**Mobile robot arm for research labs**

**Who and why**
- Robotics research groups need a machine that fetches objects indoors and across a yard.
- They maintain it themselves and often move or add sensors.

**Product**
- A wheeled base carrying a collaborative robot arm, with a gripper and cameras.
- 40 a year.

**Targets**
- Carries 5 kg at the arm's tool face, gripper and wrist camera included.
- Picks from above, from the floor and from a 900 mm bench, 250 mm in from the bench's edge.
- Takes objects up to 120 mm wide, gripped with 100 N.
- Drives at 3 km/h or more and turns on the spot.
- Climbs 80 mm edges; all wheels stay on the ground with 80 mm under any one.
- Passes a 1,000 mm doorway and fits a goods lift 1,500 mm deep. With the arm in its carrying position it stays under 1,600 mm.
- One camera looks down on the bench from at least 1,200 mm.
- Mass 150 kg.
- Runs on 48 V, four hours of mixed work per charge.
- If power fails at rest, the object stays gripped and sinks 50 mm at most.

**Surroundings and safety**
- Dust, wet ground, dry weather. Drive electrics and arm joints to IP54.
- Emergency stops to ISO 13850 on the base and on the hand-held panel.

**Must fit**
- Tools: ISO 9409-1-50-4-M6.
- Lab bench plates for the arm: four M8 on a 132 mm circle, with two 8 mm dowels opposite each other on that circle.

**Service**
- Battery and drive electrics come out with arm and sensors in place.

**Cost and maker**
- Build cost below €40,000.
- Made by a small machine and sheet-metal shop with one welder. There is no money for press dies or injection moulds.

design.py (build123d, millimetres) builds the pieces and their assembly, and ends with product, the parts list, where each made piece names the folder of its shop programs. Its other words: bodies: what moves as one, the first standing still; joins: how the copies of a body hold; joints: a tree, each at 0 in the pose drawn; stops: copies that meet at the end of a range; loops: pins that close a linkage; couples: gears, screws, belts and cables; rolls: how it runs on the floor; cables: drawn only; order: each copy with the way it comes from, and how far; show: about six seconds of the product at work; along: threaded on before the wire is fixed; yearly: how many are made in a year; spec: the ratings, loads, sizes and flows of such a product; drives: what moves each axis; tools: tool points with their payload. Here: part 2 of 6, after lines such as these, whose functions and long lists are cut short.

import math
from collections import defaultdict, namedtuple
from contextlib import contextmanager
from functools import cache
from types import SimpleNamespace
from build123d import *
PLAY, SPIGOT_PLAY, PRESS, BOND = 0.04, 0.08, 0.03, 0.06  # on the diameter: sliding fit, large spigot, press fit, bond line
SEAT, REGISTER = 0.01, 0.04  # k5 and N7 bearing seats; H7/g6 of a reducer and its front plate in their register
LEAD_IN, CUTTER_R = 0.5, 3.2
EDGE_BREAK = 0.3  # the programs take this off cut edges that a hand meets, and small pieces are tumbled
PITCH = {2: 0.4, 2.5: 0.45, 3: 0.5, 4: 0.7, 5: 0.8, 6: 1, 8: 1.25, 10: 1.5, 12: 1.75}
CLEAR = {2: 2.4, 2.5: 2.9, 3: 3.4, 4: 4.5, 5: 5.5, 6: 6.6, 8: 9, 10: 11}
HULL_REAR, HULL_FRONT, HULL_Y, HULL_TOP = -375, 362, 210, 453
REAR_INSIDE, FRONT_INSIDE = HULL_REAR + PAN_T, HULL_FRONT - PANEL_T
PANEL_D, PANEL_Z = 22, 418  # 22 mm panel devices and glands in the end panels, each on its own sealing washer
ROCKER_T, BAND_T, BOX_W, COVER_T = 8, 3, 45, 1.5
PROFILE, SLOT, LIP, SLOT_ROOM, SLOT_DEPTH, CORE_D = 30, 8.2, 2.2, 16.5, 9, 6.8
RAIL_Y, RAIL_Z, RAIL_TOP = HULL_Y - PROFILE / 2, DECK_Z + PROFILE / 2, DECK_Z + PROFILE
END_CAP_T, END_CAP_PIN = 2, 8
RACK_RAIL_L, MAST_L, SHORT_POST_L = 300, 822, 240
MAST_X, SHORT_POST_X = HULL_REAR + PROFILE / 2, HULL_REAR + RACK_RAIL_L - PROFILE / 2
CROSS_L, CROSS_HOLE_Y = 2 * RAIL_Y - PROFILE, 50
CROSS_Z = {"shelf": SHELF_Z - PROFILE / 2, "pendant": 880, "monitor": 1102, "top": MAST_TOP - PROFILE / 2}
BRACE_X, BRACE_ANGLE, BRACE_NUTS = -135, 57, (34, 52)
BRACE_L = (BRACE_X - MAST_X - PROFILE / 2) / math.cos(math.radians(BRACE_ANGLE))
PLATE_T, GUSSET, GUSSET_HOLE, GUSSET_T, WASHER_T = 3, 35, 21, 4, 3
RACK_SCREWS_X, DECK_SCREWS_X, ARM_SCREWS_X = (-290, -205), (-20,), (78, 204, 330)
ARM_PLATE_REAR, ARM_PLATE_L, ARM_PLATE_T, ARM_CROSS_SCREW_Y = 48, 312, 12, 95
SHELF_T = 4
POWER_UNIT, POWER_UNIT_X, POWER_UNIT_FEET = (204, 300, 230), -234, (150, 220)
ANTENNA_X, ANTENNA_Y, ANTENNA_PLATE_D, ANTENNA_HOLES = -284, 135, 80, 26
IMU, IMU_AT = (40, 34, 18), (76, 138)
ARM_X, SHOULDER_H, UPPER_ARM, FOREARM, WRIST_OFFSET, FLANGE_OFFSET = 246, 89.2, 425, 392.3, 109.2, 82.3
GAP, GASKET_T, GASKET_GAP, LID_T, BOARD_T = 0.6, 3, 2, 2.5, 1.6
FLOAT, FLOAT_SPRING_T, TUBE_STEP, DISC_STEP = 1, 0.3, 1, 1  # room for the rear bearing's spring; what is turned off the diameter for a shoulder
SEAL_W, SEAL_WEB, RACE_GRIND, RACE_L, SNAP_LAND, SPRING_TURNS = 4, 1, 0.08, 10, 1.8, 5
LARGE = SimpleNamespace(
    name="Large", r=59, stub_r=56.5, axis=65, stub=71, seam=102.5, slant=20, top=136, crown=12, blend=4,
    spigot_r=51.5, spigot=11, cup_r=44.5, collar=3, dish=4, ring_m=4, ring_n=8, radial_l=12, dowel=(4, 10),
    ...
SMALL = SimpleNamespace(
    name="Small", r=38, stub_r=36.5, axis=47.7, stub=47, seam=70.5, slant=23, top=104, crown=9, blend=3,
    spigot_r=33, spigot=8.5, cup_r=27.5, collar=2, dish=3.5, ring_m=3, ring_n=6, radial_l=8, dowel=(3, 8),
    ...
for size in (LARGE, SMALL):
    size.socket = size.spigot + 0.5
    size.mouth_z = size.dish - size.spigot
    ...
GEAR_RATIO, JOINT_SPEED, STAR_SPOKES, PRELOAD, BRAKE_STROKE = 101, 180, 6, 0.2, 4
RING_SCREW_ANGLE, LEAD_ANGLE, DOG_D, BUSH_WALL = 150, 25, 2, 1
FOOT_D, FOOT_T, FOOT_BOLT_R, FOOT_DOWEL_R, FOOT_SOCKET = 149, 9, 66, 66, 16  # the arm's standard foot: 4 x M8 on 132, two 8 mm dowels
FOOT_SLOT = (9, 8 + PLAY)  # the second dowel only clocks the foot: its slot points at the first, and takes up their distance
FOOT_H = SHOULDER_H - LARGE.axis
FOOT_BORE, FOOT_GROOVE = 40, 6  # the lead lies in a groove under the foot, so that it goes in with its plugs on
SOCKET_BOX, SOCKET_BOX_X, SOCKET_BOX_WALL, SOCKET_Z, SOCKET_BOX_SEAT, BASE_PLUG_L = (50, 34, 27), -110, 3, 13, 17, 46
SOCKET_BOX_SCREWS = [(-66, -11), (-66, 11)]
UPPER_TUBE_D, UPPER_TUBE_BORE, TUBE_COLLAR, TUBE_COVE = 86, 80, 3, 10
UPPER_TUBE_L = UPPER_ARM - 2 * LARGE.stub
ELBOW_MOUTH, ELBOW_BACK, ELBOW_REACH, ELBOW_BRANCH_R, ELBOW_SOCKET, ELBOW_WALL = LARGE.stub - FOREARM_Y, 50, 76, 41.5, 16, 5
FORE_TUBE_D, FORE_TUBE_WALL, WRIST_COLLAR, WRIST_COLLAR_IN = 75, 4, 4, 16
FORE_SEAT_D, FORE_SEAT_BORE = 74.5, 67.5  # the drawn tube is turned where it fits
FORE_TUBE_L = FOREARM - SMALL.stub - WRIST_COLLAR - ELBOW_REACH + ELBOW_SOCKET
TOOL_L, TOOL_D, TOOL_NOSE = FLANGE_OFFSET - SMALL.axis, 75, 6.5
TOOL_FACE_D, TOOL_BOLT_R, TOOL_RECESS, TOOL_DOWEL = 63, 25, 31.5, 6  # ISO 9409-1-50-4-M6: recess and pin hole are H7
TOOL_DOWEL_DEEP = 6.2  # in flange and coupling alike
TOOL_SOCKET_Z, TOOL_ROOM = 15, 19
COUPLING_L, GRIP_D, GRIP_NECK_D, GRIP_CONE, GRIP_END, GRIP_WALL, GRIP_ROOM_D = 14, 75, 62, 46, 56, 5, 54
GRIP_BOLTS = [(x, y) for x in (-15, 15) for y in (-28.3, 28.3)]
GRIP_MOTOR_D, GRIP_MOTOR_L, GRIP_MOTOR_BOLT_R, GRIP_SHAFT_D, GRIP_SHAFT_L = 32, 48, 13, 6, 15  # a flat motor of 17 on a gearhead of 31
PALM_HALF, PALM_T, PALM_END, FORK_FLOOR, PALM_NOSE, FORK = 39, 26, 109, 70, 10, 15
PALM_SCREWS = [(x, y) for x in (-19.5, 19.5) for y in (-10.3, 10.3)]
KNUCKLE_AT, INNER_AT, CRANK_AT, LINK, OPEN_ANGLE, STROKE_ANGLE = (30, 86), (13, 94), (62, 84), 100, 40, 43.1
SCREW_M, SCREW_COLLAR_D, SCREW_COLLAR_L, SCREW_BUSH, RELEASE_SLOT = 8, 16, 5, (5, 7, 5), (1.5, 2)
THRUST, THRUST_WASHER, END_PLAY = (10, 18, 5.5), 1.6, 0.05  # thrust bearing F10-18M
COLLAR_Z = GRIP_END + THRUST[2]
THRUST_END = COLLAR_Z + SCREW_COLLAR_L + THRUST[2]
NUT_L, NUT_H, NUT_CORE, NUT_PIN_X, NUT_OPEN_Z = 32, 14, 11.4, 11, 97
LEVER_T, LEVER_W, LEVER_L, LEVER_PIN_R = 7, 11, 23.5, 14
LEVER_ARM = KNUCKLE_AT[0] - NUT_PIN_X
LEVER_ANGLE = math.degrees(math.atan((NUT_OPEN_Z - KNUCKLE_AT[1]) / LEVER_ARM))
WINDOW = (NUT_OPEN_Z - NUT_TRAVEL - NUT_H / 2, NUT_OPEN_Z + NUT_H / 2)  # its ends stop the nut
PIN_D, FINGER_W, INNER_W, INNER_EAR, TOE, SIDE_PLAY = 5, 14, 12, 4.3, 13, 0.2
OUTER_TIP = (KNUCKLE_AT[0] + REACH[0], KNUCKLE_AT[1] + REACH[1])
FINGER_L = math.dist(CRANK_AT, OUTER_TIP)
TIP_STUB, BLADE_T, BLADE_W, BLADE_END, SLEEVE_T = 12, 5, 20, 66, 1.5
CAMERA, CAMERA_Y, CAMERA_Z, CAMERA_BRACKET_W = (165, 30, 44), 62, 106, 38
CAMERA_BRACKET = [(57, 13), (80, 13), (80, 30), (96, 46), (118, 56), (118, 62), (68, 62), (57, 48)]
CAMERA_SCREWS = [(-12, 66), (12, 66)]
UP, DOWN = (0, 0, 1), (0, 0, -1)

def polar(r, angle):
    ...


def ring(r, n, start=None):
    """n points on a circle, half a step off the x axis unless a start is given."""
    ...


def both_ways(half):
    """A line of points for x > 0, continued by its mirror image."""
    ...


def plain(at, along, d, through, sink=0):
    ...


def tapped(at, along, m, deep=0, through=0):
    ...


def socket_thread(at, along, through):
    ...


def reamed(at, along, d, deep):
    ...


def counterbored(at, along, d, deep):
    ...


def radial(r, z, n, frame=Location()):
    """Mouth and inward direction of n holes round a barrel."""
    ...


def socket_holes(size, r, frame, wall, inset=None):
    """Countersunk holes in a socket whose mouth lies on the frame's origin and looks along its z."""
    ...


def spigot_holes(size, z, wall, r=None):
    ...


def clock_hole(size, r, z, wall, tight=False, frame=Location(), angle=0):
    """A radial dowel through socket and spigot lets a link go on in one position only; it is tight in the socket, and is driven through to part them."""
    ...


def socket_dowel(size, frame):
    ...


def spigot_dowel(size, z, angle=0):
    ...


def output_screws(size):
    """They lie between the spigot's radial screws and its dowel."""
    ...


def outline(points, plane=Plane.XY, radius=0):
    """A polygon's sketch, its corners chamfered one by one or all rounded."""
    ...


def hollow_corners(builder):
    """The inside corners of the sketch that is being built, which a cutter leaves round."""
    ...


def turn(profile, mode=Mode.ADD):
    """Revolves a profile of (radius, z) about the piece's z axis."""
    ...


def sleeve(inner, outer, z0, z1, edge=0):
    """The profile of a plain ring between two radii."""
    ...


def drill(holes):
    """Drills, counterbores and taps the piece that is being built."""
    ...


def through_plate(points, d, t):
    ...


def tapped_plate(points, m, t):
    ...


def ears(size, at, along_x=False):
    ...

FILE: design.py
# ---------------------------------------------------------------- rack: sawn profiles along their own z, and plates
def profile_outline():
    half, floor = PROFILE / 2, PROFILE / 2 - SLOT_DEPTH
    side = [(floor, 4.45), (floor + 3.8, SLOT_ROOM / 2), (half - LIP, SLOT_ROOM / 2), (half - LIP, SLOT / 2), (half, SLOT / 2), (half, half - 1.2)]
    quarter = [(x, -y) for x, y in side[::-1]] + side
    return [(x * c - y * s, x * s + y * c) for c, s in ((1, 0), (0, 1), (-1, 0), (0, -1)) for x, y in quarter]


def build_profile(length, holes, overrun=0):
    with BuildPart() as bar:
        with BuildSketch(Plane.XY.offset(-overrun)):
            add(outline(profile_outline()))
            Circle(CORE_D / 2, mode=Mode.SUBTRACT)
        extrude(amount=length + 2 * overrun)
        drill(holes)
    return bar.part


def across(z, m=6):
    return plain((PROFILE / 2, 0, z), (-1, 0, 0), CLEAR[m], PROFILE)


def core_screw_seat(z, side=1):
    """The seat of a button screw that goes through into another profile's core."""
    at, way = (side * PROFILE / 2, 0, z), (-side, 0, 0)
    return [counterbored(at, way, 15, SLOT_DEPTH + 0.5), plain(at, way, CLEAR[8], PROFILE)]


def core_tap(z, way):
    return tapped((0, 0, z), way, 8, 20)


def profile_holes(name):
    return {
        "Arm rail": [across(x - ARM_PLATE_REAR) for x in ARM_SCREWS_X],
        "Rack rail": [across(x - HULL_REAR) for x in RACK_SCREWS_X] + core_screw_seat(MAST_X - HULL_REAR, -1) + core_screw_seat(SHORT_POST_X - HULL_REAR, -1),
        "Mast post": [core_tap(0, UP), *(hole for z in CROSS_Z.values() for hole in core_screw_seat(z - RAIL_TOP))],
        "Short post": [core_tap(0, UP), core_tap(SHORT_POST_L, DOWN)],
        "Cross bar": [core_tap(0, UP), core_tap(CROSS_L, DOWN), across(CROSS_L / 2 - CROSS_HOLE_Y), across(CROSS_L / 2 + CROSS_HOLE_Y)],
    }[name]


@cache
def make_arm_rail():
    return build_profile(ARM_PLATE_L, profile_holes("Arm rail"))


@cache
def make_rack_rail():
    return build_profile(RACK_RAIL_L, profile_holes("Rack rail"))


@cache
def make_mast_post():
    return build_profile(MAST_L, profile_holes("Mast post"))


@cache
def make_short_post():
    return build_profile(SHORT_POST_L, profile_holes("Short post"))


@cache
def make_cross_bar():
    return build_profile(CROSS_L, profile_holes("Cross bar"))


@cache
def make_brace():
    with BuildPart() as brace:
        add(build_profile(BRACE_L, [], PROFILE))
        lean = math.radians(BRACE_ANGLE)
        split(bisect_by=Plane((0, 0, 0), z_dir=(math.cos(lean), 0, math.sin(lean))))
        split(bisect_by=Plane((0, 0, BRACE_L), z_dir=(math.sin(lean), 0, -math.cos(lean))))
    return brace.part


def on_brace(distance):
    dx, dz = polar(distance, 180 - BRACE_ANGLE)
    return BRACE_X + dx, RAIL_TOP + dz


FOOT_PLATE_SCREWS = [(BRACE_X - 20, RAIL_Z), (SHORT_POST_X, RAIL_Z), (SHORT_POST_X, RAIL_TOP + 36), on_brace(BRACE_NUTS[0])]
BRACE_PLATE_SCREWS = [(MAST_X, on_brace(BRACE_L)[1] - 22), on_brace(BRACE_L - BRACE_NUTS[1])]


@cache
def make_foot_plate():
    a, b, c, d = FOOT_PLATE_SCREWS
    with BuildPart() as plate:
        with BuildSketch() as sketch:
            for start, end in ((a, b), (b, c), (a, d)):
                SlotCenterPoint((Vector(start) + Vector(end)) / 2, end, PROFILE - 4)
        extrude(amount=PLATE_T)
        drill(through_plate(FOOT_PLATE_SCREWS, CLEAR[6], PLATE_T))
    return plate.part


@cache
def make_brace_plate():
    a, b = BRACE_PLATE_SCREWS
    with BuildPart() as plate:
        with BuildSketch():
            SlotCenterPoint((Vector(a) + Vector(b)) / 2, b, PROFILE - 4)
        extrude(amount=PLATE_T)
        drill(through_plate(BRACE_PLATE_SCREWS, CLEAR[6], PLATE_T))
    return plate.part


FOOT_BOLTS, FOOT_DOWELS = ring(FOOT_BOLT_R, 4), ring(FOOT_DOWEL_R, 2, 90)
ARM_CROSS_X = (ARM_PLATE_REAR + PROFILE / 2, FRONT_INSIDE - PROFILE / 2)
ARM_CROSS_SCREWS = [(x, k * ARM_CROSS_SCREW_Y) for x in ARM_CROSS_X for k in (-1, 1)]


def arm_plate_holes():
    return (tapped_plate([(ARM_X + x, y) for x, y in FOOT_BOLTS], 8, ARM_PLATE_T) + tapped_plate(ears(IMU, IMU_AT), 4, ARM_PLATE_T)
            + through_plate([(x, y) for x in ARM_SCREWS_X for y in (-RAIL_Y, RAIL_Y)] + ARM_CROSS_SCREWS, CLEAR[6], ARM_PLATE_T)
            + [reamed((ARM_X + x, y, ARM_PLATE_T), DOWN, 8 - 0.02, ARM_PLATE_T + 1) for x, y in FOOT_DOWELS])


@cache
def make_arm_plate():
    with BuildPart() as plate:
        with BuildSketch():
            with Locations((ARM_PLATE_REAR + ARM_PLATE_L / 2, 0)):
                RectangleRounded(ARM_PLATE_L, 2 * HULL_Y, 3)
        extrude(amount=ARM_PLATE_T)
        drill(arm_plate_holes())
    return plate.part


POWER_UNIT_SCREWS = [(POWER_UNIT_X + a * POWER_UNIT_FEET[0] / 2, b * POWER_UNIT_FEET[1] / 2) for a in (-1, 1) for b in (-1, 1)]


@cache
def make_shelf():
    inner, step, front = RAIL_Y - PROFILE / 2 - 2, SHORT_POST_X - PROFILE / 2, SHORT_POST_X + PROFILE / 2
    half = [(HULL_REAR, inner), (step, inner), (step, HULL_Y), (front, HULL_Y)]
    with BuildPart() as shelf:
        extrude(outline([(x, -y) for x, y in half] + half[::-1], radius=3), SHELF_T)
        with BuildSketch():  # air under the power unit
            with Locations((POWER_UNIT_X, 0)):
                RectangleRounded(POWER_UNIT_FEET[0] - 40, POWER_UNIT_FEET[1] - 40, 10)
        extrude(amount=SHELF_T, mode=Mode.SUBTRACT)
        drill(through_plate([(SHORT_POST_X, y) for y in (-RAIL_Y, RAIL_Y)], CLEAR[8], SHELF_T)
              + through_plate([(MAST_X, y) for y in (-CROSS_HOLE_Y, CROSS_HOLE_Y)] + POWER_UNIT_SCREWS, CLEAR[6], SHELF_T))
    return shelf.part


ANTENNA_PLATE_SCREWS = [(MAST_X, ANTENNA_Y + y) for y in (-12, 12)]
ANTENNA_SCREWS = [(ANTENNA_X, ANTENNA_Y + y) for y in (-ANTENNA_HOLES / 2, ANTENNA_HOLES / 2)]


@cache
def make_antenna_plate():
    with BuildPart() as plate:
        with BuildSketch():
            with Locations(((HULL_REAR + ANTENNA_X) / 2, ANTENNA_Y)):
                RectangleRounded(ANTENNA_X - HULL_REAR, 44, 4)
            with Locations((ANTENNA_X, ANTENNA_Y)):
                Circle(ANTENNA_PLATE_D / 2)
        extrude(amount=PLATE_T)
        drill(through_plate(ANTENNA_PLATE_SCREWS, CLEAR[6], PLATE_T) + through_plate(ANTENNA_SCREWS, CLEAR[4], PLATE_T))
    return plate.part


# ---------------------------------------------------------------- joint modules: each piece in a large and a small size
def stub_frame(size):
    """The stub's mouth: z looks out of it, x toward the lid."""
    return Plane((size.stub, 0, size.axis), x_dir=UP, z_dir=(1, 0, 0)).location


def seam_plane(size, lift=0):
    return Plane((0, 0, size.seam), x_dir=(0, 1, 0), z_dir=(-math.sin(math.radians(size.slant)), 0, math.cos(math.radians(size.slant)))).offset(lift)


def spacer_points(size):
    return [polar(size.spacer_r, angle) for angle in size.spacer_angles]


def solenoid_y(size):
    return -(size.star_r + 2 + size.solenoid[1] / 2)


def solenoid_points(size):
    return [(k * size.solenoid_ear, solenoid_y(size)) for k in (-1, 1)]


def floating_seat(size):
    return (size.bearing[1] + 2 * SEAT) / 2


def housing_bores(size):
    """From the output side: gear register, stator seat, room for the end turns, and the seat in which the rear bearing floats."""
    seat, (web, back) = floating_seat(size), size.web
    return [(size.gear_r, GAP, LEAD_IN), (size.gear_r, size.plate_end), (size.stator_r, size.plate_end, LEAD_IN), (size.stator_r, size.stack[1]),
            (size.stator_r - 1.5, size.stack[1]),
            (size.stator_r - 1.5, web), (seat, web, 0.3), (seat, web + size.bearing[2]), (seat - 1.5, web + size.bearing[2]), (seat - 1.5, back)]


def housing_front_holes(size):
    deep = size.gear_l - (size.plate_end - size.gear_z) + 1.5 * PITCH[size.ring_m]
    return [tapped((x, y, size.plate_end), UP, size.ring_m, deep) for x, y in ring(size.gear_bolt_r, size.ring_n)]


def housing_back_holes(size):
    z, t = size.web[1], size.web[1] - size.web[0]
    return ([tapped((x, y, z), DOWN, size.small_m, 2.5 * size.small_m) for x, y in spacer_points(size)]
            + [tapped((x, y, z), DOWN, size.solenoid_m, 4.5 + 1.5 * PITCH[size.solenoid_m]) for x, y in solenoid_points(size)]
            + [plain((*polar(size.lead_r, LEAD_ANGLE), z), DOWN, size.lead_d, t - 0.3)])


def housing_stub_holes(size):
    return socket_holes(size, size.stub_r, stub_frame(size), size.stub_r - size.spigot_r) + socket_dowel(size, stub_frame(size))


def housing_skin(size, stock=0):
    """Barrel and stub, blended into each other; the barrel's back end is still square."""
    with BuildPart() as skin:
        turn(sleeve(0, size.r, GAP - stock, size.top + stock))
        with BuildSketch(Plane(stub_frame(size)).offset(-size.stub)):
            Circle(size.stub_r)
        extrude(amount=size.stub + stock)
        fillet(skin.edges(Select.NEW).filter_by(GeomType.BSPLINE), size.blend)
    return skin.part


def stub_pocket(size, stock=0):
    """The cored room in the stub. It lies round the motor's seat and opens to the board, and the cables take it."""
    back = size.web[1] + stock
    with BuildPart() as pocket:
        with BuildSketch(Plane.YZ.offset(size.pocket_x)):
            with Locations((0, size.axis)):
                Circle(size.spigot_r - 1.5)
        extrude(amount=size.stub - size.pocket_x + 5 * stock)
        fillet(pocket.edges().group_by(Axis.X)[0], 3)
        tapped_to = size.stack[0] + size.turns + 2
        turn([(0, 0), (size.r - 0.8, 0), (size.r - 0.8, tapped_to), (size.waist_r, tapped_to + size.r - size.waist_r), (size.waist_r, back), (0, back)],
                Mode.SUBTRACT)
    return pocket.part


def socket_cut(size, frame):
    cut = [(0, 1), (size.spigot_r + LEAD_IN, 1), (size.spigot_r + LEAD_IN, 0), (size.spigot_r, -LEAD_IN), (size.spigot_r, -size.socket), (0, -size.socket)]
    return frame * Solid.revolve(outline(cut, Plane.XZ), 360, Axis.Z)


def build_housing(size):
    with BuildPart() as housing:
        add(housing_skin(size))
        split(bisect_by=seam_plane(size), keep=Keep.BOTTOM)
        turn([(0, GAP - 1), (size.r - 1, GAP - 1), (size.r - 1, GAP), *housing_bores(size), (size.room_r, size.web[1]), (size.room_r, size.top), (0, size.top)],
                Mode.SUBTRACT)
        add(stub_pocket(size), mode=Mode.SUBTRACT)
        add(socket_cut(size, stub_frame(size)), mode=Mode.SUBTRACT)
        drill(housing_front_holes(size) + housing_back_holes(size) + housing_stub_holes(size))
    return housing.part


@cache
def make_large_housing():
    return build_housing(LARGE)


@cache
def make_small_housing():
    return build_housing(SMALL)


def output_flange_profile(size):
    """The spigot is solid, so that the reducer may begin at the joint's plane; the collar pilots it, and the leads turn in the dish."""
    spigot, collar, pilot = size.spigot_r - SPIGOT_PLAY / 2, size.gear_r - 0.6, size.out_r + SPIGOT_PLAY / 2
    seat, bore, dish = (size.journal + BOND) / 2, size.tube_d / 2 - size.tube_wall, size.out_bolt_r - size.ring_m - 2.5
    return [(bore, size.mouth_z, LEAD_IN), (dish, size.mouth_z), (dish, -size.spigot, LEAD_IN), (spigot, -size.spigot, 0.8), (spigot, 0), (collar, 0, 0.3),
            (collar, size.collar, 0.3), (pilot, size.collar, 0.3), (pilot, 0), (seat, 0, 0.3), (seat, size.tube_z), (bore, size.tube_z)]


def output_seat_z(size):
    return size.ring_m + 0.4 - size.spigot


def output_flange_holes(size):
    m, z, seat = size.ring_m, -size.spigot / 2, output_seat_z(size)
    axial = [hole for x, y in output_screws(size)
            for hole in (counterbored((x, y, -size.spigot), UP, 2 * m, size.spigot + seat), plain((x, y, seat), UP, CLEAR[m], -seat))]
    engaged = size.radial_l - (size.stub_r - size.spigot_r)
    return axial, ([tapped(at, way, m, engaged + 2 * PITCH[m]) for at, way in radial(size.spigot_r, z, size.ring_n)]
                   + clock_hole(size, size.spigot_r, z, size.dowel[1]))


def build_output_flange(size):
    with BuildPart() as flange:
        turn(output_flange_profile(size))
        for holes in output_flange_holes(size):
            drill(holes)
    return flange.part


@cache
def make_large_output_flange():
    return build_output_flange(LARGE)


@cache
def make_small_output_flange():
    return build_output_flange(SMALL)


def front_plate_profile(size):
    """The seal goes in from the gear's side; the rotor's fixed bearing from the other, between a shoulder and a snap ring."""
    rim, seal, seat = size.gear_r - REGISTER / 2, size.seal[1] / 2, (size.bearing[1] - SEAT) / 2
    shoulder, floor = size.bearing[1] / 2 - 1.5, size.front_z - SEAL_WEB
    return [(seal, size.hub_z, 0.3), (size.hub_r, size.hub_z, LEAD_IN), (size.hub_r, size.gear_end), (rim, size.gear_end, 0.3), (rim, size.plate_end, 0.8),
            (size.hub_r, size.plate_end), (size.hub_r, size.hub_end, 0.3), (seat, size.hub_end, 0.3), (seat, size.front_z), (shoulder, size.front_z),
            (shoulder, floor), (seal, floor)]


def front_plate_holes(size):
    return [plain((x, y, size.plate_end), DOWN, CLEAR[size.ring_m], size.plate_end - size.gear_end) for x, y in ring(size.gear_bolt_r, size.ring_n)]


def build_front_plate(size):
    with BuildPart() as plate:
        turn(front_plate_profile(size))
        turn(sleeve(0, size.snap[0] / 2, *size.snap_groove), Mode.SUBTRACT)
        drill(front_plate_holes(size))
    return plate.part


@cache
def make_large_front_plate():
    return build_front_plate(LARGE)


@cache
def make_small_front_plate():
    return build_front_plate(SMALL)


def shaft_profile(size):
    bore, seat, collar, magnets = size.shaft_bore / 2, (size.bearing[0] + SEAT) / 2, size.bearing[0] / 2 + 1.4, (size.magnet_bore - BOND) / 2
    front, back, disc = (size.end_d + PRESS) / 2, (size.end_d - PLAY) / 2, (size.end_d - DISC_STEP - BOND) / 2
    cam_end, (first, last) = size.front_z + 0.3, size.stack  # the wave generator's hub holds the front bearing against the collar
    return [(bore, size.shaft_z, 0.3), (front, size.shaft_z, LEAD_IN), (front, cam_end), (seat, cam_end, 0.4), (seat, size.snap_z), (collar, size.snap_z),
            (collar, first - 1), (magnets, first - 1, 0.3), (magnets, last), (magnets + 1.5, last), (magnets + 1.5, last + 2), (collar, last + 2),
            (collar, size.back_z), (seat, size.back_z), (seat, size.clutch_z, 0.3), (back, size.clutch_z), (back, size.disc_z), (disc, size.disc_z),
            (disc, size.shaft_end, 0.3), (bore, size.shaft_end, 0.3)]


SHAFT_FLAT = 0.7  # one flat drives the wave generator, the other the friction washers


def build_rotor_shaft(size):
    with BuildPart() as shaft:
        turn(shaft_profile(size))
        turn(sleeve(size.groove_d / 2, size.end_d, *size.groove), Mode.SUBTRACT)
        for start, long in ((size.shaft_z, size.cam_flat), (size.clutch_z, size.shaft_end - size.clutch_z)):
            with Locations((size.end_d / 2 - SHAFT_FLAT, 0, start)):
                Box(2, size.end_d, long, align=(Align.MIN, Align.CENTER, Align.MIN), mode=Mode.SUBTRACT)
    return shaft.part


@cache
def make_large_rotor_shaft():
    return build_rotor_shaft(LARGE)


@cache
def make_small_rotor_shaft():
    return build_rotor_shaft(SMALL)


def cable_tube_profile(size):
    """Drawn tube, turned at both ends: for the flange, and for the board's bush and the encoder ring. The inner seal runs on a ground race."""
    bore, outside, end, race, step = size.tube_d / 2 - size.tube_wall, size.tube_d / 2, size.journal / 2, size.race / 2, size.board_z - 3
    return [(bore, size.tube_z, 0.3), (end, size.tube_z, 0.3), (end, 0), (race, 0), (race, RACE_L), (outside, RACE_L), (outside, step - 1.5), (end, step),
            (end, size.tube_end, 0.3), (bore, size.tube_end, 0.3)]


def cable_tube_holes(size):
    """The encoder ring's dog screw enters here, so the ring goes back at the same height and angle."""
    at = (*polar(size.journal / 2, RING_SCREW_ANGLE), size.magnet_z + size.magnet[1] / 2)
    return [plain(at, (*polar(-1, RING_SCREW_ANGLE), 0), DOG_D + 0.05, size.tube_wall - TUBE_STEP / 2)]


def build_cable_tube(size):
    """It guards the cables, and brings the output's angle to the board."""
    with BuildPart() as tube:
        turn(cable_tube_profile(size))
        drill(cable_tube_holes(size))
    return tube.part


@cache
def make_large_cable_tube():
    return build_cable_tube(LARGE)


@cache
def make_small_cable_tube():
    return build_cable_tube(SMALL)


def build_brake_star(size):
    """A light ring with tapered spokes, which spring when they meet the pin at speed."""
    root, tip = size.star_r / 8, size.star_r / 20
    with BuildPart() as star:
        with BuildSketch() as sketch:
            Circle(size.star_hub)
            with PolarLocations(0, STAR_SPOKES, 180 / STAR_SPOKES - 90):  # the pin comes in along -y, between two spokes
                add(outline([(size.star_hub - 1, -root), (size.star_r, -tip), (size.star_r, tip), (size.star_hub - 1, root)]))
            fillet([v for v in sketch.vertices() if abs(math.hypot(v.X, v.Y) - size.star_hub) < 0.01 and abs(v.Y) > 0.01], 2)
            Circle(size.end_d / 2 + 0.1, mode=Mode.SUBTRACT)
        extrude(amount=size.star_t)
    return star.part


def build_friction_washer(size):
    """One lies on each face of the star and a third between spring and circlip; they turn with the shaft's flat."""
    with BuildPart() as washer:
        with BuildSketch():
            Circle(size.spring_d / 2)
            with BuildSketch(mode=Mode.SUBTRACT):
                Circle(size.end_d / 2 + 0.1)
                with Locations((size.end_d / 2 - SHAFT_FLAT + 0.1, 0)):
                    Rectangle(2, size.end_d, align=(Align.MIN, Align.CENTER), mode=Mode.SUBTRACT)
        extrude(amount=size.lining)
    return washer.part


@cache
def make_large_friction_washer():
    return build_friction_washer(LARGE)


@cache
def make_small_friction_washer():
    return build_friction_washer(SMALL)


@cache
def make_large_brake_star():
    return build_brake_star(LARGE)


@cache
def make_small_brake_star():
    return build_brake_star(SMALL)


def board_flat(size):
    return size.board_r - 5


def build_driver_board(size):
    with BuildPart() as board:
        with BuildSketch():
            Circle(size.board_r)
            with Locations((board_flat(size), 0)):
                Rectangle(size.r, 2 * size.r, align=(Align.MIN, Align.CENTER), mode=Mode.SUBTRACT)
            Circle(size.journal / 2 + BUSH_WALL, mode=Mode.SUBTRACT)
            with Locations(*spacer_points(size)):
                Circle(size.small_m / 2 + 0.1, mode=Mode.SUBTRACT)
        extrude(amount=BOARD_T)
    return board.part


@cache
def make_large_driver_board():
    return build_driver_board(LARGE)


@cache
def make_small_driver_board():
    return build_driver_board(SMALL)


def lid_dome(size, wall):
    """The lid's outside, or with a wall its inside: a barrel with a soft shoulder and a shallow crown."""
    r, top, low = size.r - wall, size.top - wall, size.web[0] - 10
    with BuildSketch(Plane.XZ) as sketch:
        with BuildLine():
            Polyline((0, top), (0, low), (r, low), (r, top - 2.5))
            SagittaArc((0, top), (r, top - 2.5), 0.6)
        make_face()
        fillet(sketch.vertices().sort_by_distance((r, top - 2.5))[0], size.crown - 3 - wall)
    return Solid.revolve(sketch.sketch.face(), 360, Axis.Z)


def build_lid(size):
    m = size.small_m
    with BuildPart() as lid:
        Cylinder(size.r + 0.8, size.top + 20, align=(Align.CENTER, Align.CENTER, Align.MIN))
        split(bisect_by=seam_plane(size, GASKET_GAP + 2.5), keep=Keep.BOTTOM)  # the bead round the rim
        add(lid_dome(size, 0))
        with BuildPart(mode=Mode.SUBTRACT):
            add(lid_dome(size, LID_T + 0.5))
            with Locations(*[(x, y, size.post_z) for x, y in spacer_points(size)]):
                Cylinder(m + 1.8, size.top, align=(Align.CENTER, Align.CENTER, Align.MIN), mode=Mode.SUBTRACT)
        split(bisect_by=seam_plane(size, GASKET_GAP), keep=Keep.TOP)
        tops = [(x, y, size.top) for x, y in spacer_points(size)]
        drill([counterbored(at, DOWN, 2 * m + 0.4, size.top - size.post_z - size.lid_floor) for at in tops]
                + [plain(at, DOWN, CLEAR[m], size.top - size.post_z) for at in tops])
    return lid.part


@cache
def make_large_lid():
    return build_lid(LARGE)


@cache
def make_small_lid():
    return build_lid(SMALL)


def build_lid_gasket(size):
    stretch = 1 / math.cos(math.radians(size.slant))
    with BuildPart() as gasket:
        with BuildSketch():
            Ellipse(size.r, size.r * stretch)
            Ellipse(size.room_r + 0.3, (size.room_r + 0.3) * stretch, mode=Mode.SUBTRACT)
        extrude(amount=GASKET_T)
    return gasket.part


@cache
def make_large_lid_gasket():
    return build_lid_gasket(LARGE)


@cache
def make_small_lid_gasket():
    return build_lid_gasket(SMALL)


# ---------------------------------------------------------------- links between the modules
def foot_profile():
    floor = FOOT_H - LARGE.socket - 3
    return [(FOOT_BORE / 2, 0, LEAD_IN), (FOOT_D / 2, 0, LEAD_IN), (FOOT_D / 2, FOOT_T, 1.5), (LARGE.stub_r + 2, FOOT_T), (LARGE.stub_r, FOOT_T + 2),
            (LARGE.stub_r, FOOT_H), (LARGE.spigot_r, FOOT_H, LEAD_IN), (LARGE.spigot_r, floor), (FOOT_BORE / 2, floor, LEAD_IN)]


def foot_holes():
    mouth = Pos(0, 0, FOOT_H)
    return (through_plate(FOOT_BOLTS, 8.5, FOOT_T) + [reamed((*FOOT_DOWELS[1], FOOT_T), DOWN, 8.03, FOOT_T + 1)]
            + tapped_plate(SOCKET_BOX_SCREWS, 4, FOOT_T),
            socket_holes(LARGE, LARGE.stub_r, mouth, LARGE.stub_r - LARGE.spigot_r) + socket_dowel(LARGE, mouth))


def foot_slot():
    with BuildSketch() as sketch:
        with Locations(FOOT_DOWELS[0]):
            SlotOverall(*FOOT_SLOT, rotation=90)
    return sketch.sketch


@cache
def make_foot():
    with BuildPart() as foot:
        turn(foot_profile())
        Box(FOOT_D, FOOT_GROOVE, FOOT_GROOVE, align=(Align.MAX, Align.CENTER, Align.MIN), mode=Mode.SUBTRACT)
        extrude(foot_slot(), FOOT_T, mode=Mode.SUBTRACT)
        for holes in foot_holes():
            drill(holes)
    return foot.part

@cache
def make_socket_box():
    """It sits on the foot's rim and holds the arm's socket, facing the rear."""
    (long, wide, high), wall = SOCKET_BOX, SOCKET_BOX_WALL
    from_rear = (Align.MIN, Align.CENTER, Align.MIN)
    with BuildPart() as box:
        with Locations((SOCKET_BOX_X, 0, 0)):
            Box(long, wide, high, align=from_rear)
        fillet(box.edges().filter_by(Axis.X).group_by(Axis.Z)[-1], wall)
        Cylinder(FOOT_D / 2 + 0.3, FOOT_T, align=ON_Z, mode=Mode.SUBTRACT)
        with Locations((SOCKET_BOX_X + wall, 0, 0)):
            Box(-SOCKET_BOX_X - wall - FOOT_D / 2 + 2, wide - 2 * wall, high - wall, align=from_rear, mode=Mode.SUBTRACT)
        drill([counterbored((x, y, high), DOWN, 8, high - SOCKET_BOX_SEAT) for x, y in SOCKET_BOX_SCREWS]
              + [plain((x, y, high), DOWN, CLEAR[4], high - FOOT_T) for x, y in SOCKET_BOX_SCREWS]
              + [plain((SOCKET_BOX_X, 0, SOCKET_Z), (1, 0, 0), FOOT_SOCKET + 0.4, wall)])
    return box.part


def upper_tube_profile():
    end, spigot = UPPER_TUBE_L / 2, LARGE.spigot_r - SPIGOT_PLAY / 2
    half = [(UPPER_TUBE_D / 2, end - TUBE_COLLAR), (LARGE.stub_r, end - TUBE_COLLAR, EDGE_BREAK), (LARGE.stub_r, end, EDGE_BREAK), (spigot, end),
            (spigot, end + LARGE.spigot, 0.8), (LARGE.cup_r, end + LARGE.spigot, LEAD_IN), (LARGE.cup_r, end + 1), (UPPER_TUBE_BORE / 2, end - 3.5)]
    return [(r, -z, *c) for r, z, *c in half[::-1]] + half


def upper_tube_holes():
    ends = [k * (UPPER_TUBE_L + LARGE.spigot) / 2 for k in (-1, 1)]
    return [hole for z in ends for hole in spigot_holes(LARGE, z, LARGE.spigot_r - LARGE.cup_r) + spigot_dowel(LARGE, z)]


@cache
def make_upper_arm_tube():
    with BuildPart() as tube:
        turn(upper_tube_profile())
        fillet([e for e in tube.edges().filter_by(GeomType.CIRCLE) if abs(e.radius - UPPER_TUBE_D / 2) < 0.01], TUBE_COVE)
        drill(upper_tube_holes())
    return tube.part


ELBOW_MOUTH_FRAME = Pos(0, 0, ELBOW_MOUTH)
ELBOW_BRANCH_FRAME = Plane((ELBOW_REACH, 0, 0), x_dir=UP, z_dir=(1, 0, 0)).location


def elbow_body(wall=0, stock=0):
    """The elbow's bowl about z, with the forearm's branch along x; with a wall, the room inside."""
    r, back, mouth = LARGE.stub_r - wall, -ELBOW_BACK + wall, ELBOW_MOUTH + stock
    with BuildPart() as body:
        with BuildSketch(Plane.XZ) as section:
            with BuildLine():
                Polyline((0, back), (0, mouth), (r, mouth), (r, mouth - stock - 18), (r - 7, back + 6))
                TangentArc((0, back), (r - 7, back + 6), tangent=(1, 0))
            make_face()
            fillet(section.vertices().sort_by_distance((r - 7, back + 6))[0], 34 - wall)
        revolve(axis=Axis.Z)
        with BuildSketch(Plane(ELBOW_BRANCH_FRAME).offset(-ELBOW_REACH)):
            Circle(ELBOW_BRANCH_R - wall)
        extrude(amount=ELBOW_REACH + stock)
        if not wall:
            fillet(body.edges(Select.NEW).filter_by(GeomType.BSPLINE), LARGE.blend)
    return body.part


def elbow_branch_bore():
    r = FORE_SEAT_D / 2
    return [(r, 0, LEAD_IN), (r, -ELBOW_SOCKET), (ELBOW_BRANCH_R - ELBOW_WALL - 1.5, -ELBOW_SOCKET)]


def elbow_mouth_holes():
    return socket_holes(LARGE, LARGE.stub_r, ELBOW_MOUTH_FRAME, LARGE.stub_r - LARGE.spigot_r) + socket_dowel(LARGE, ELBOW_MOUTH_FRAME)


def elbow_branch_holes():
    wall = ELBOW_BRANCH_R - FORE_SEAT_D / 2
    return (socket_holes(LARGE, ELBOW_BRANCH_R, ELBOW_BRANCH_FRAME, wall, ELBOW_SOCKET / 2)
            + clock_hole(LARGE, ELBOW_BRANCH_R, -ELBOW_SOCKET / 2, wall, True, ELBOW_BRANCH_FRAME))


def elbow_holes():
    return elbow_mouth_holes() + elbow_branch_holes()


@cache
def make_elbow():
    with BuildPart() as elbow:
        add(elbow_body())
        add(elbow_body(ELBOW_WALL + 1.5, 1), mode=Mode.SUBTRACT)
        add(socket_cut(LARGE, ELBOW_MOUTH_FRAME), mode=Mode.SUBTRACT)
        branch = [(0, 1), (ELBOW_BRANCH_R - 1, 1), (ELBOW_BRANCH_R - 1, 0), *elbow_branch_bore()[:2], (0, -ELBOW_SOCKET)]
        add(ELBOW_BRANCH_FRAME * Solid.revolve(outline(branch, Plane.XZ), 360, Axis.Z), mode=Mode.SUBTRACT)
        drill(elbow_holes())
    return elbow.part


def fore_tube_profile():
    bore, outside, spigot, seat = FORE_TUBE_D / 2 - FORE_TUBE_WALL, FORE_TUBE_D / 2, (FORE_SEAT_D - SPIGOT_PLAY) / 2, FORE_SEAT_BORE / 2
    spigot_end, seat_end = ELBOW_SOCKET + 1, FORE_TUBE_L - WRIST_COLLAR_IN - 1
    return [(bore, 0, LEAD_IN), (spigot, 0, LEAD_IN), (spigot, spigot_end), (outside, spigot_end), (outside, FORE_TUBE_L, LEAD_IN), (seat, FORE_TUBE_L, LEAD_IN),
            (seat, seat_end), (bore, seat_end)]


def fore_tube_end_holes():
    end, wall = Pos(0, 0, FORE_TUBE_L), (FORE_TUBE_D - FORE_SEAT_BORE) / 2
    return socket_holes(SMALL, FORE_TUBE_D / 2, end, wall, WRIST_COLLAR_IN / 2) + clock_hole(SMALL, FORE_TUBE_D / 2, -WRIST_COLLAR_IN / 2, wall, True, end)


def fore_tube_holes():
    r, z, wall = FORE_SEAT_D / 2, ELBOW_SOCKET / 2, FORE_TUBE_WALL - (FORE_TUBE_D - FORE_SEAT_D) / 2
    return spigot_holes(LARGE, z, wall, r) + clock_hole(LARGE, r, z, wall) + fore_tube_end_holes()


@cache
def make_forearm_tube():
    with BuildPart() as tube:
        turn(fore_tube_profile())
        drill(fore_tube_holes())
    return tube.part


def wrist_collar_profile():
    inside, spigot, end = (FORE_SEAT_BORE - SPIGOT_PLAY) / 2, SMALL.spigot_r - SPIGOT_PLAY / 2, WRIST_COLLAR + SMALL.spigot
    return [(SMALL.cup_r, -WRIST_COLLAR_IN, LEAD_IN), (inside, -WRIST_COLLAR_IN, 0.8), (inside, 0), (FORE_TUBE_D / 2 + 1, 0, LEAD_IN),
            (FORE_TUBE_D / 2 + 1, WRIST_COLLAR, 1.5),
            (spigot, WRIST_COLLAR), (spigot, end, 0.8), (SMALL.cup_r, end, LEAD_IN)]


def wrist_collar_holes():
    r, in_tube, in_stub = FORE_SEAT_BORE / 2, -WRIST_COLLAR_IN / 2, WRIST_COLLAR + SMALL.spigot / 2
    return (spigot_holes(SMALL, in_tube, r - SMALL.cup_r, r) + clock_hole(SMALL, r, in_tube, r - SMALL.cup_r)
            + spigot_holes(SMALL, in_stub, SMALL.spigot_r - SMALL.cup_r) + spigot_dowel(SMALL, in_stub, 180))


@cache
def make_wrist_collar():
    with BuildPart() as collar:
        turn(wrist_collar_profile())
        drill(wrist_collar_holes())
    return collar.part


def tool_flange_profile():
    """z = 0 is the tool's face."""
    back, band = -TOOL_L, -TOOL_L + SMALL.spigot + 0.5
    return [(0, -TOOL_L + TOOL_ROOM), (SMALL.spigot_r - 3, -TOOL_L + TOOL_ROOM), (SMALL.spigot_r - 3, back + SMALL.socket),
            (SMALL.spigot_r, back + SMALL.socket), (SMALL.spigot_r, back, LEAD_IN),
            (SMALL.stub_r, back), (SMALL.stub_r, band), (TOOL_D / 2, band, 0.3), (TOOL_D / 2, -TOOL_NOSE, 1.5), (TOOL_FACE_D / 2, -TOOL_NOSE),
            (TOOL_FACE_D / 2, 0, LEAD_IN),
            (TOOL_RECESS / 2, 0, LEAD_IN), (TOOL_RECESS / 2, -6), (0, -6)]


TOOL_SOCKET_AT = (0, -TOOL_D / 2, -TOOL_L + TOOL_SOCKET_Z - 0.5)


def tool_flange_holes():
    face = [tapped((x, y, 0), DOWN, 6, 10.8) for x, y in ring(TOOL_BOLT_R, 4)] + [reamed((0, TOOL_BOLT_R, 0), DOWN, TOOL_DOWEL, TOOL_DOWEL_DEEP)]
    mouth = Pos(0, 0, -TOOL_L) * Rot(180, 0, 0)
    return face, (socket_holes(SMALL, SMALL.stub_r, mouth, SMALL.stub_r - SMALL.spigot_r) + socket_dowel(SMALL, mouth)
                  + [socket_thread(TOOL_SOCKET_AT, (0, 1, 0), 8)])


@cache
def make_tool_flange():
    with BuildPart() as flange:
        turn(tool_flange_profile())
        for holes in tool_flange_holes():
            drill(holes)
    return flange.part


# ---------------------------------------------------------------- gripper
def coupling_profile():
    pilot, well, floor = (TOOL_RECESS - PLAY) / 2, GRIP_MOTOR_D / 2 + 1.5, GRIP_END - GRIP_WALL - GRIP_MOTOR_L - 1
    return [(0, -4), (pilot, -4, 0.8), (pilot, 0), (GRIP_D / 2, 0, LEAD_IN), (GRIP_D / 2, COUPLING_L, LEAD_IN), (GRIP_ROOM_D / 2 - PLAY / 2, COUPLING_L),
            (GRIP_ROOM_D / 2 - PLAY / 2, COUPLING_L + 2, LEAD_IN), (well, COUPLING_L + 2, LEAD_IN), (well, floor), (0, floor)]


COUPLING_SEAT = 7
CLAMP_AT = (0, -GRIP_D / 2, COUPLING_L / 2)


def coupling_holes():
    top = COUPLING_L + 2
    return ([counterbored((x, y, top), DOWN, 11, top - COUPLING_SEAT) for x, y in ring(TOOL_BOLT_R, 4)] + through_plate(ring(TOOL_BOLT_R, 4), CLEAR[6], top)
            + [tapped((x, y, COUPLING_L), DOWN, 4, through=COUPLING_L) for x, y in GRIP_BOLTS],
            [reamed((0, TOOL_BOLT_R, 0), UP, TOOL_DOWEL + 0.03, TOOL_DOWEL_DEEP), tapped(CLAMP_AT, (0, 1, 0), 4, 10.5)])


@cache
def make_coupling():
    with BuildPart() as coupling:
        turn(coupling_profile())
        for holes in coupling_holes():
            drill(holes)
    return coupling.part


def gripper_body_profile():
    floor, hole = GRIP_END - GRIP_WALL, THRUST[0] / 2 + 1.5
    return [(GRIP_ROOM_D / 2, COUPLING_L, LEAD_IN), (GRIP_D / 2, COUPLING_L, LEAD_IN), (GRIP_D / 2, GRIP_CONE), (GRIP_NECK_D / 2, GRIP_END), (hole, GRIP_END, 0.3),
            (hole, floor + 2.3), (8, floor + 2.3), (8, floor, 0.3), (GRIP_ROOM_D / 2, floor)]


GRIP_SCREW_Z = COUPLING_L + 21
GRIP_SOCKET_AT = (GRIP_D / 2, 0, COUPLING_L + 14)


def gripper_body_holes():
    front = [counterbored((x, y, GRIP_END), DOWN, 7.5, GRIP_END - GRIP_SCREW_Z)
            for x, y in GRIP_BOLTS] + [plain((x, y, GRIP_SCREW_Z), DOWN, CLEAR[4], GRIP_SCREW_Z - COUPLING_L) for x, y in GRIP_BOLTS]
    front += [plain((x, y, GRIP_END), DOWN, CLEAR[3], GRIP_WALL, 7)
            for x, y in ring(GRIP_MOTOR_BOLT_R, 4, 0)] + [plain((x, y, GRIP_END), DOWN, CLEAR[3], GRIP_WALL) for x, y in PALM_SCREWS]
    return front, [socket_thread(GRIP_SOCKET_AT, (-1, 0, 0), (GRIP_D - GRIP_ROOM_D) / 2 + 0.3)]


@cache
def make_gripper_body():
    with BuildPart() as body:
        turn(gripper_body_profile())
        for holes in gripper_body_holes():
            drill(holes)
    return body.part


PALM_OUTLINE = both_ways([(20, PALM_END), (PALM_HALF, 92), (PALM_HALF, 76), (GRIP_NECK_D / 2 - 3, GRIP_END)])
FORK_R = 5.5


def palm_holes():
    """From the back and from above."""
    mouth = (0, 0, GRIP_END)
    back = [counterbored(mouth, UP, THRUST[1] + 0.1, THRUST_END + END_PLAY - GRIP_END), counterbored(mouth, UP, CLEAR[SCREW_M], WINDOW[0] + 1 - GRIP_END)]
    back += [reamed(mouth, UP, SCREW_BUSH[1], PALM_END + 1 - GRIP_END), *(tapped((x, y, GRIP_END), UP, 3, 7) for x, y in PALM_SCREWS)]
    top = [reamed((k * x, PALM_T / 2, z), (0, -1, 0), PIN_D - 0.02, PALM_T + 1) for x, z in (INNER_AT, KNUCKLE_AT) for k in (-1, 1)]
    return back, top + [tapped((x, PALM_T / 2, z), (0, -1, 0), 4, 6.2) for x, z in CAMERA_SCREWS]


@cache
def make_palm():
    with BuildPart() as palm:
        extrude(outline(PALM_OUTLINE, Plane.XZ, 3), PALM_T / 2, both=True)
        with BuildSketch(Plane.YZ):  # the nut's guide
            with Locations((0, sum(WINDOW) / 2)):
                RectangleRounded(FORK, WINDOW[1] - WINDOW[0], FORK_R)
        extrude(amount=PALM_HALF, both=True, mode=Mode.SUBTRACT)
        for k in (-1, 1):
            with BuildSketch(Plane.YZ.offset(k * PALM_NOSE)):  # a knuckle's fork
                with Locations((0, PALM_END)):
                    RectangleRounded(FORK, 2 * (PALM_END - FORK_FLOOR), FORK_R)
            extrude(amount=k * PALM_HALF, mode=Mode.SUBTRACT)
        for holes in palm_holes():
            drill(holes)
    return palm.part


SCREW_START, SCREW_END, SET_SCREW_Z = GRIP_END + 0.5, PALM_END - 0.5, COLLAR_Z + SCREW_COLLAR_L / 2
THREAD_FROM, THREAD_TO, RELIEF_D = THRUST_END + 2.5, WINDOW[1] - 0.5, 6.2


def lead_screw_profile():
    bore, hub, collar, journal = (GRIP_SHAFT_D + 0.02) / 2, (THRUST[0] - PLAY / 2) / 2, SCREW_COLLAR_D / 2, (SCREW_BUSH[0] - PLAY / 2) / 2
    floor, collar_end = GRIP_END - GRIP_WALL + GRIP_SHAFT_L + 1, COLLAR_Z + SCREW_COLLAR_L
    return [(0, floor), (bore, floor), (bore, SCREW_START, 0.3), (hub, SCREW_START, 0.3), (hub, COLLAR_Z), (collar, COLLAR_Z, 0.3), (collar, collar_end, 0.3),
            (hub, collar_end), (hub, THRUST_END, 0.3), (RELIEF_D / 2, THRUST_END), (RELIEF_D / 2, THREAD_FROM), (SCREW_M / 2, THREAD_FROM),
            (SCREW_M / 2, THREAD_TO, 0.8), (journal, THREAD_TO), (journal, SCREW_END, 0.4), (0, SCREW_END)]


def lead_screw_holes():
    return [tapped((0, SCREW_COLLAR_D / 2, SET_SCREW_Z), (0, -1, 0), 3, through=(SCREW_COLLAR_D - GRIP_SHAFT_D) / 2 + 0.3)]


@cache
def make_lead_screw():  # greased and self-locking; a grip of 100 N pulls it with 1.05 kN, and its collar runs between two thrust bearings
    with BuildPart() as screw:
        turn(lead_screw_profile())
        with Locations((0, 0, SCREW_END)):  # a screwdriver opens the fingers here when the power is off
            Box(SCREW_M, RELEASE_SLOT[0], 2 * RELEASE_SLOT[1], mode=Mode.SUBTRACT)
        drill(lead_screw_holes())
    return screw.part


def drive_nut_outline():
    with BuildSketch() as sketch:
        RectangleRounded(NUT_H, FORK - SIDE_PLAY, FORK_R)
    return sketch.sketch


def drive_nut_holes():
    pins = [reamed((0, (FORK - SIDE_PLAY) / 2, k * NUT_PIN_X), (0, -1, 0), PIN_D - 0.02, FORK + 1) for k in (-1, 1)]
    return [tapped((NUT_H / 2, 0, 0), (-1, 0, 0), SCREW_M, through=NUT_H), *pins]


@cache
def make_drive_nut():  # a cross head along its own z, with a fork and a pin for each knuckle's lever
    with BuildPart() as nut:
        extrude(drive_nut_outline(), NUT_L / 2, both=True)
        with Locations(*[(0, 0, k * (NUT_CORE + NUT_L) / 2) for k in (-1, 1)]):
            Box(2 * NUT_H, LEVER_T + SIDE_PLAY, NUT_L, mode=Mode.SUBTRACT)
        drill(drive_nut_holes())
    return nut.part


KNUCKLE_T = FORK - SIDE_PLAY
CRANK = (CRANK_AT[0] - KNUCKLE_AT[0], CRANK_AT[1] - KNUCKLE_AT[1])
FINGER_ANGLE = math.degrees(math.atan2(OUTER_TIP[1] - CRANK_AT[1], OUTER_TIP[0] - CRANK_AT[0]))
TOE_AT = (CRANK[0] + polar(TOE, FINGER_ANGLE)[0], CRANK[1] + polar(TOE, FINGER_ANGLE)[1])
LEVER_PIN = polar(LEVER_PIN_R, math.degrees(math.atan2(CRANK[1], CRANK[0])))
KNUCKLE_SLOT_END = LEVER_PIN_R + LEVER_W / 2 + CUTTER_R + 0.5


def knuckle_outline():
    """About its pivot: a crank and a toe."""
    with BuildSketch() as sketch:
        for start, end in (((0, 0), CRANK), (CRANK, TOE_AT)):
            SlotCenterPoint((Vector(start) + Vector(end)) / 2, end, FINGER_W - 1)
        fillet(hollow_corners(sketch), CUTTER_R)
    return sketch.sketch


def lever_holes(top):
    return [reamed((0, 0, top), DOWN, PIN_D + 0.03, 2 * top + 1), reamed((*LEVER_PIN, top), DOWN, PIN_D - 0.02, 2 * top + 1)]


def knuckle_holes():
    """The crank's pin places the finger; the toe's pin only keeps it from turning, and its slip fit takes up the holes' distance."""
    return lever_holes(KNUCKLE_T / 2) + [reamed((*at, KNUCKLE_T / 2), DOWN, d, KNUCKLE_T + 1) for at, d in ((CRANK, PIN_D), (TOE_AT, PIN_D + 0.03))]


@cache
def make_knuckle():
    with BuildPart() as knuckle:
        extrude(knuckle_outline(), KNUCKLE_T / 2, both=True)
        with BuildSketch(Plane.XZ):
            with Locations((KNUCKLE_SLOT_END - 30, 0)):
                RectangleRounded(60, LEVER_T + 0.1, CUTTER_R)
        extrude(amount=FINGER_W, both=True, mode=Mode.SUBTRACT)
        drill(knuckle_holes())
    return knuckle.part


def lever_outline():
    """About the knuckle's pivot: an eye that is pinned to the crank, and a fork for the nut's pin."""
    tail = 180 - LEVER_ANGLE
    with BuildSketch() as sketch:
        SlotCenterPoint(Vector(LEVER_PIN) / 2, LEVER_PIN, LEVER_W)
        with Locations(Rot(0, 0, tail)):
            with Locations((LEVER_L / 2, 0)):
                Rectangle(LEVER_L, LEVER_W)
        chamfer(sketch.vertices().sort_by_distance((0, 0))[-2:], 1)
        fillet(hollow_corners(sketch), CUTTER_R)
        with Locations(polar(LEVER_ARM - 0.5 + LEVER_W / 2, tail)):
            SlotCenterToCenter(LEVER_W, PIN_D + 1.5 * PLAY, rotation=tail, mode=Mode.SUBTRACT)
    return sketch.sketch


@cache
def make_knuckle_lever():
    with BuildPart() as lever:
        extrude(lever_outline(), LEVER_T / 2, both=True)
        drill(lever_holes(LEVER_T / 2))
    return lever.part


Fork = namedtuple("Fork", "length width thick slot web holes")
OUTER_FINGER = Fork(FINGER_L, FINGER_W, PALM_T, FORK, (TOE + 9, FINGER_L - 15), ((0, PIN_D - 0.02), (TOE, PIN_D - 0.02), (FINGER_L, PIN_D - 0.02)))
INNER_LINK = Fork(LINK, INNER_W, PALM_T + SIDE_PLAY + 2 * INNER_EAR, PALM_T + SIDE_PLAY, (28, LINK - 18), ((0, PIN_D + 0.03), (LINK, PIN_D + 0.03)))


def fork_holes(fork):
    return [reamed((x, 0, fork.thick / 2), DOWN, d, fork.thick + 1) for x, d in fork.holes]


def fork_outline(fork):
    with BuildSketch() as sketch:
        SlotCenterPoint((fork.length / 2, 0), (fork.length, 0), fork.width)
    return sketch.sketch


def build_fork(fork):
    """A bar with round ends, forked at both."""
    with BuildPart() as link:
        extrude(fork_outline(fork), fork.thick / 2, both=True)
        with BuildSketch(Plane.XZ):
            with Locations((fork.web[0] - 30, 0), (fork.web[1] + 30, 0)):
                RectangleRounded(60, fork.slot, CUTTER_R)
        extrude(amount=fork.width, both=True, mode=Mode.SUBTRACT)
        drill(fork_holes(fork))
    return link.part


@cache
def make_outer_finger():
    return build_fork(OUTER_FINGER)


@cache
def make_inner_link():
    return build_fork(INNER_LINK)


TONGUE_AT = (KNUCKLE_AT[0] - INNER_AT[0], KNUCKLE_AT[1] - INNER_AT[1])
TIP_FACE = -INNER_W / 2


def fingertip_outline():  # about the inner pivot; the pads stay parallel and don't curl round an object
    with BuildSketch() as sketch:
        SlotCenterPoint(Vector(TONGUE_AT) / 2, TONGUE_AT, INNER_W)
        add(outline([(TIP_FACE, 0), (0, 0), TONGUE_AT, (TONGUE_AT[0] + 3, TONGUE_AT[1] + 5), (5, TIP_STUB), (TIP_FACE + BLADE_T, TIP_STUB),
                (TIP_FACE + BLADE_T, BLADE_END), (TIP_FACE, BLADE_END)]))
        fillet(hollow_corners(sketch), CUTTER_R)
    return sketch.sketch


def fingertip_holes():
    return [reamed((0, 0, PALM_T / 2), DOWN, PIN_D - 0.02, PALM_T + 1), reamed((*TONGUE_AT, KNUCKLE_T / 2), DOWN, PIN_D + 0.03, KNUCKLE_T + 1)]


TONGUE_STEP, BLADE_STEP = 7, TIP_STUB + CUTTER_R


@cache
def make_fingertip():
    with BuildPart() as tip:
        extrude(fingertip_outline(), PALM_T / 2, both=True)
        for k in (-1, 1):
            with Locations((TONGUE_STEP + 20, 0, k * (KNUCKLE_T + PALM_T) / 2)):
                Box(40, 60, PALM_T, mode=Mode.SUBTRACT)
            with Locations((0, BLADE_STEP + 40, k * (BLADE_W + PALM_T) / 2)):
                Box(40, 80, PALM_T, mode=Mode.SUBTRACT)
        drill(fingertip_holes())
    return tip.part


CAMERA_BRACKET_FLOOR = PALM_T / 2 + 7


@cache
def make_camera_bracket():
    side = Plane((0, 0, 0), x_dir=UP, z_dir=(-1, 0, 0))
    with BuildPart() as bracket:
        extrude(outline(CAMERA_BRACKET, side, 2), CAMERA_BRACKET_W / 2, both=True)
        drill([counterbored((x, CAMERA_Y, z), (0, -1, 0), 9, CAMERA_Y - CAMERA_BRACKET_FLOOR) for x, z in CAMERA_SCREWS]
                + [plain((x, CAMERA_Y, z), (0, -1, 0), CLEAR[4], CAMERA_Y) for x, z in CAMERA_SCREWS])
        drill([counterbored((0, PALM_T, CAMERA_Z), (0, 1, 0), 12, CAMERA_Y - 6 - PALM_T), plain((0, CAMERA_Y, CAMERA_Z), (0, -1, 0), CLEAR[6], 6)])
    return bracket.part


# ---------------------------------------------------------------- standard parts, modelled simply
HEX_KEY = {2: 1.5, 2.5: 2, 3: 2.5, 4: 3, 5: 4, 6: 5, 8: 6}
SPANNER = {2.5: 4.5, 3: 5.5, 5: 8, 6: 10, 8: 13, 10: 16}
CAP_HEAD = {2: 3.8, 2.5: 4.5, 3: 5.5, 4: 7, 5: 8.5, 6: 10, 8: 13}
BUTTON_HEAD = {4: 7.6, 5: 9.5, 6: 10.5, 8: 14}
ON_Z = (Align.CENTER, Align.CENTER, Align.MIN)


def hexagon(across_flats, z0, z1, mode=Mode.ADD):
    extrude(outline(ring(across_flats / math.sqrt(3), 6), Plane.XY.offset(z0)), z1 - z0, mode=mode)


def shank(d, length):
    return [(0, -length), (d / 2, -length, min(0.12 * d, 0.6))]


@cache
def make_cap_screw(d, length):
    with BuildPart() as screw:
        turn([*shank(d, length), (d / 2, 0), (CAP_HEAD[d] / 2, 0), (CAP_HEAD[d] / 2, d, d / 10), (0, d)])
        hexagon(HEX_KEY[d], 0.45 * d, d, Mode.SUBTRACT)
    return screw.part


@cache
def make_button_screw(d, length):
    r, high = BUTTON_HEAD[d] / 2, 0.55 * d
    with BuildPart() as screw:
        turn([*shank(d, length), (d / 2, 0), (r, 0), (r, 0.15 * high), (0.85 * r, 0.5 * high), (0.45 * r, high), (0, high)])
        hexagon(0.62 * d, 0.3 * high, high, Mode.SUBTRACT)
    return screw.part


@cache
def make_sunk_screw(d, length):
    with BuildPart() as screw:
        turn([*shank(d, length), (d / 2, -0.62 * d), (1.12 * d, 0), (0, 0)])
        hexagon(0.64 * d, -0.44 * d, 0, Mode.SUBTRACT)
    return screw.part


@cache
def make_wheel_bolt():
    with BuildPart() as bolt:
        turn([*shank(10, 16), (5, 0), (0, 0)])
        hexagon(SPANNER[10], 0, 6.4)
    return bolt.part


@cache
def make_set_screw():
    with BuildPart() as screw:
        turn([*shank(3, 4), (1.5, 0), (0, 0)])
        hexagon(1.5, -1.2, 0, Mode.SUBTRACT)
    return screw.part


@cache
def make_dog_screw():
    with BuildPart() as screw:
        turn([(0, -5), (DOG_D / 2, -5), (DOG_D / 2, -4), (1.5, -4, 0.3), (1.5, 0), (0, 0)])
        hexagon(1.5, -1.2, 0, Mode.SUBTRACT)
    return screw.part


@cache
def make_nut(d, across_flats, high, collar=0):
    with BuildPart() as nut:
        hexagon(across_flats, 0, high)
        if collar:
            turn([(0, high), (0.47 * across_flats, high), (0.4 * across_flats, high + collar), (0, high + collar)])
        Hole(d / 2)
    return nut.part


@cache
def make_ring(bore, outside, wide, edge=0):
    """Washers, spacers, dowels, seals and bushes."""
    with BuildPart() as part:
        turn(sleeve(bore / 2, outside / 2, 0, wide, edge))
    return part.part


def make_inner_ring(bearing):
    bore, outside, wide = bearing
    return make_ring(bore, bore + 0.32 * (outside - bore), wide)


def make_outer_ring(bearing):
    bore, outside, wide = bearing
    return make_ring(bore + 0.32 * (outside - bore) + 0.2, outside, wide, 0.3)


@cache
def make_spacer(d, length, stud):
    """A hexagon spacer with a stud below and a thread above."""
    with BuildPart() as spacer:
        turn([*shank(d, stud), (d / 2, 0), (0, 0)])
        hexagon(SPANNER[d], 0, length)
        drill([spacer_thread(d, length)])
    return spacer.part


def spacer_thread(d, length):
    return tapped((0, 0, length), DOWN, d, 2.6 * d)


@cache
def make_key(key):
    with BuildPart() as part:
        with BuildSketch(Plane.YZ):
            SlotOverall(key[2], key[0] + PRESS, rotation=90)  # tight in the axle's P9 keyway
        extrude(amount=key[1])
    return part.part


SLOT_NUT_T = 4.6


@cache
def make_slot_nut():
    """z = 0 is the profile's face; x runs along the slot."""
    top, low = -LIP, -LIP - SLOT_NUT_T
    with BuildPart() as nut:
        extrude(outline(both_ways([(8, top), (8, top - 2.6), (6, low)]), Plane.YZ), 8, both=True)
        Hole(3, 20)
    return nut.part


@cache
def make_end_cap():
    with BuildPart() as cap:
        with BuildSketch():
            RectangleRounded(PROFILE, PROFILE, 2)
        extrude(amount=END_CAP_T)
        turn([(0, -END_CAP_PIN), (CORE_D / 2 + 0.02, -END_CAP_PIN, LEAD_IN), (CORE_D / 2 + 0.02, 0), (0, 0)])
    return cap.part


@cache
def make_gusset():
    with BuildPart() as gusset:
        extrude(outline([(0, 0), (GUSSET, 0), (GUSSET, GUSSET_T), (GUSSET_T, GUSSET), (0, GUSSET)], Plane.XZ), 14, both=True)
        with Locations((GUSSET_T, 0, GUSSET_T)):
            Box(GUSSET, 22, GUSSET, align=(Align.MIN, Align.CENTER, Align.MIN), mode=Mode.SUBTRACT)
        drill([plain((GUSSET_HOLE, 0, 0), UP, CLEAR[6], GUSSET_T), plain((0, 0, GUSSET_HOLE), (1, 0, 0), CLEAR[6], GUSSET_T)])
    return gusset.part


@cache
def make_turned(name):
    """Round bought parts, from their profiles."""
    with BuildPart() as part:
        turn(ROUND_PARTS[name])
    return part.part


def panel_device(front, behind=30):
    return [(0, -behind), (PANEL_D / 2 - 1, -behind), (PANEL_D / 2 - 1, -12), (PANEL_D / 2, -12), (PANEL_D / 2, 0), *front]


def grommet(hole, wall=2, long=ROCKER_T, tight=1.025):
    bore, rim = hole / 2 - wall, hole / 2 + 1.5 * wall
    return [(bore, -long), (tight * hole / 2, -long, 0.3 * wall), (tight * hole / 2, 0), (rim, 0), (rim, wall, 0.4 * wall), (bore, wall)]
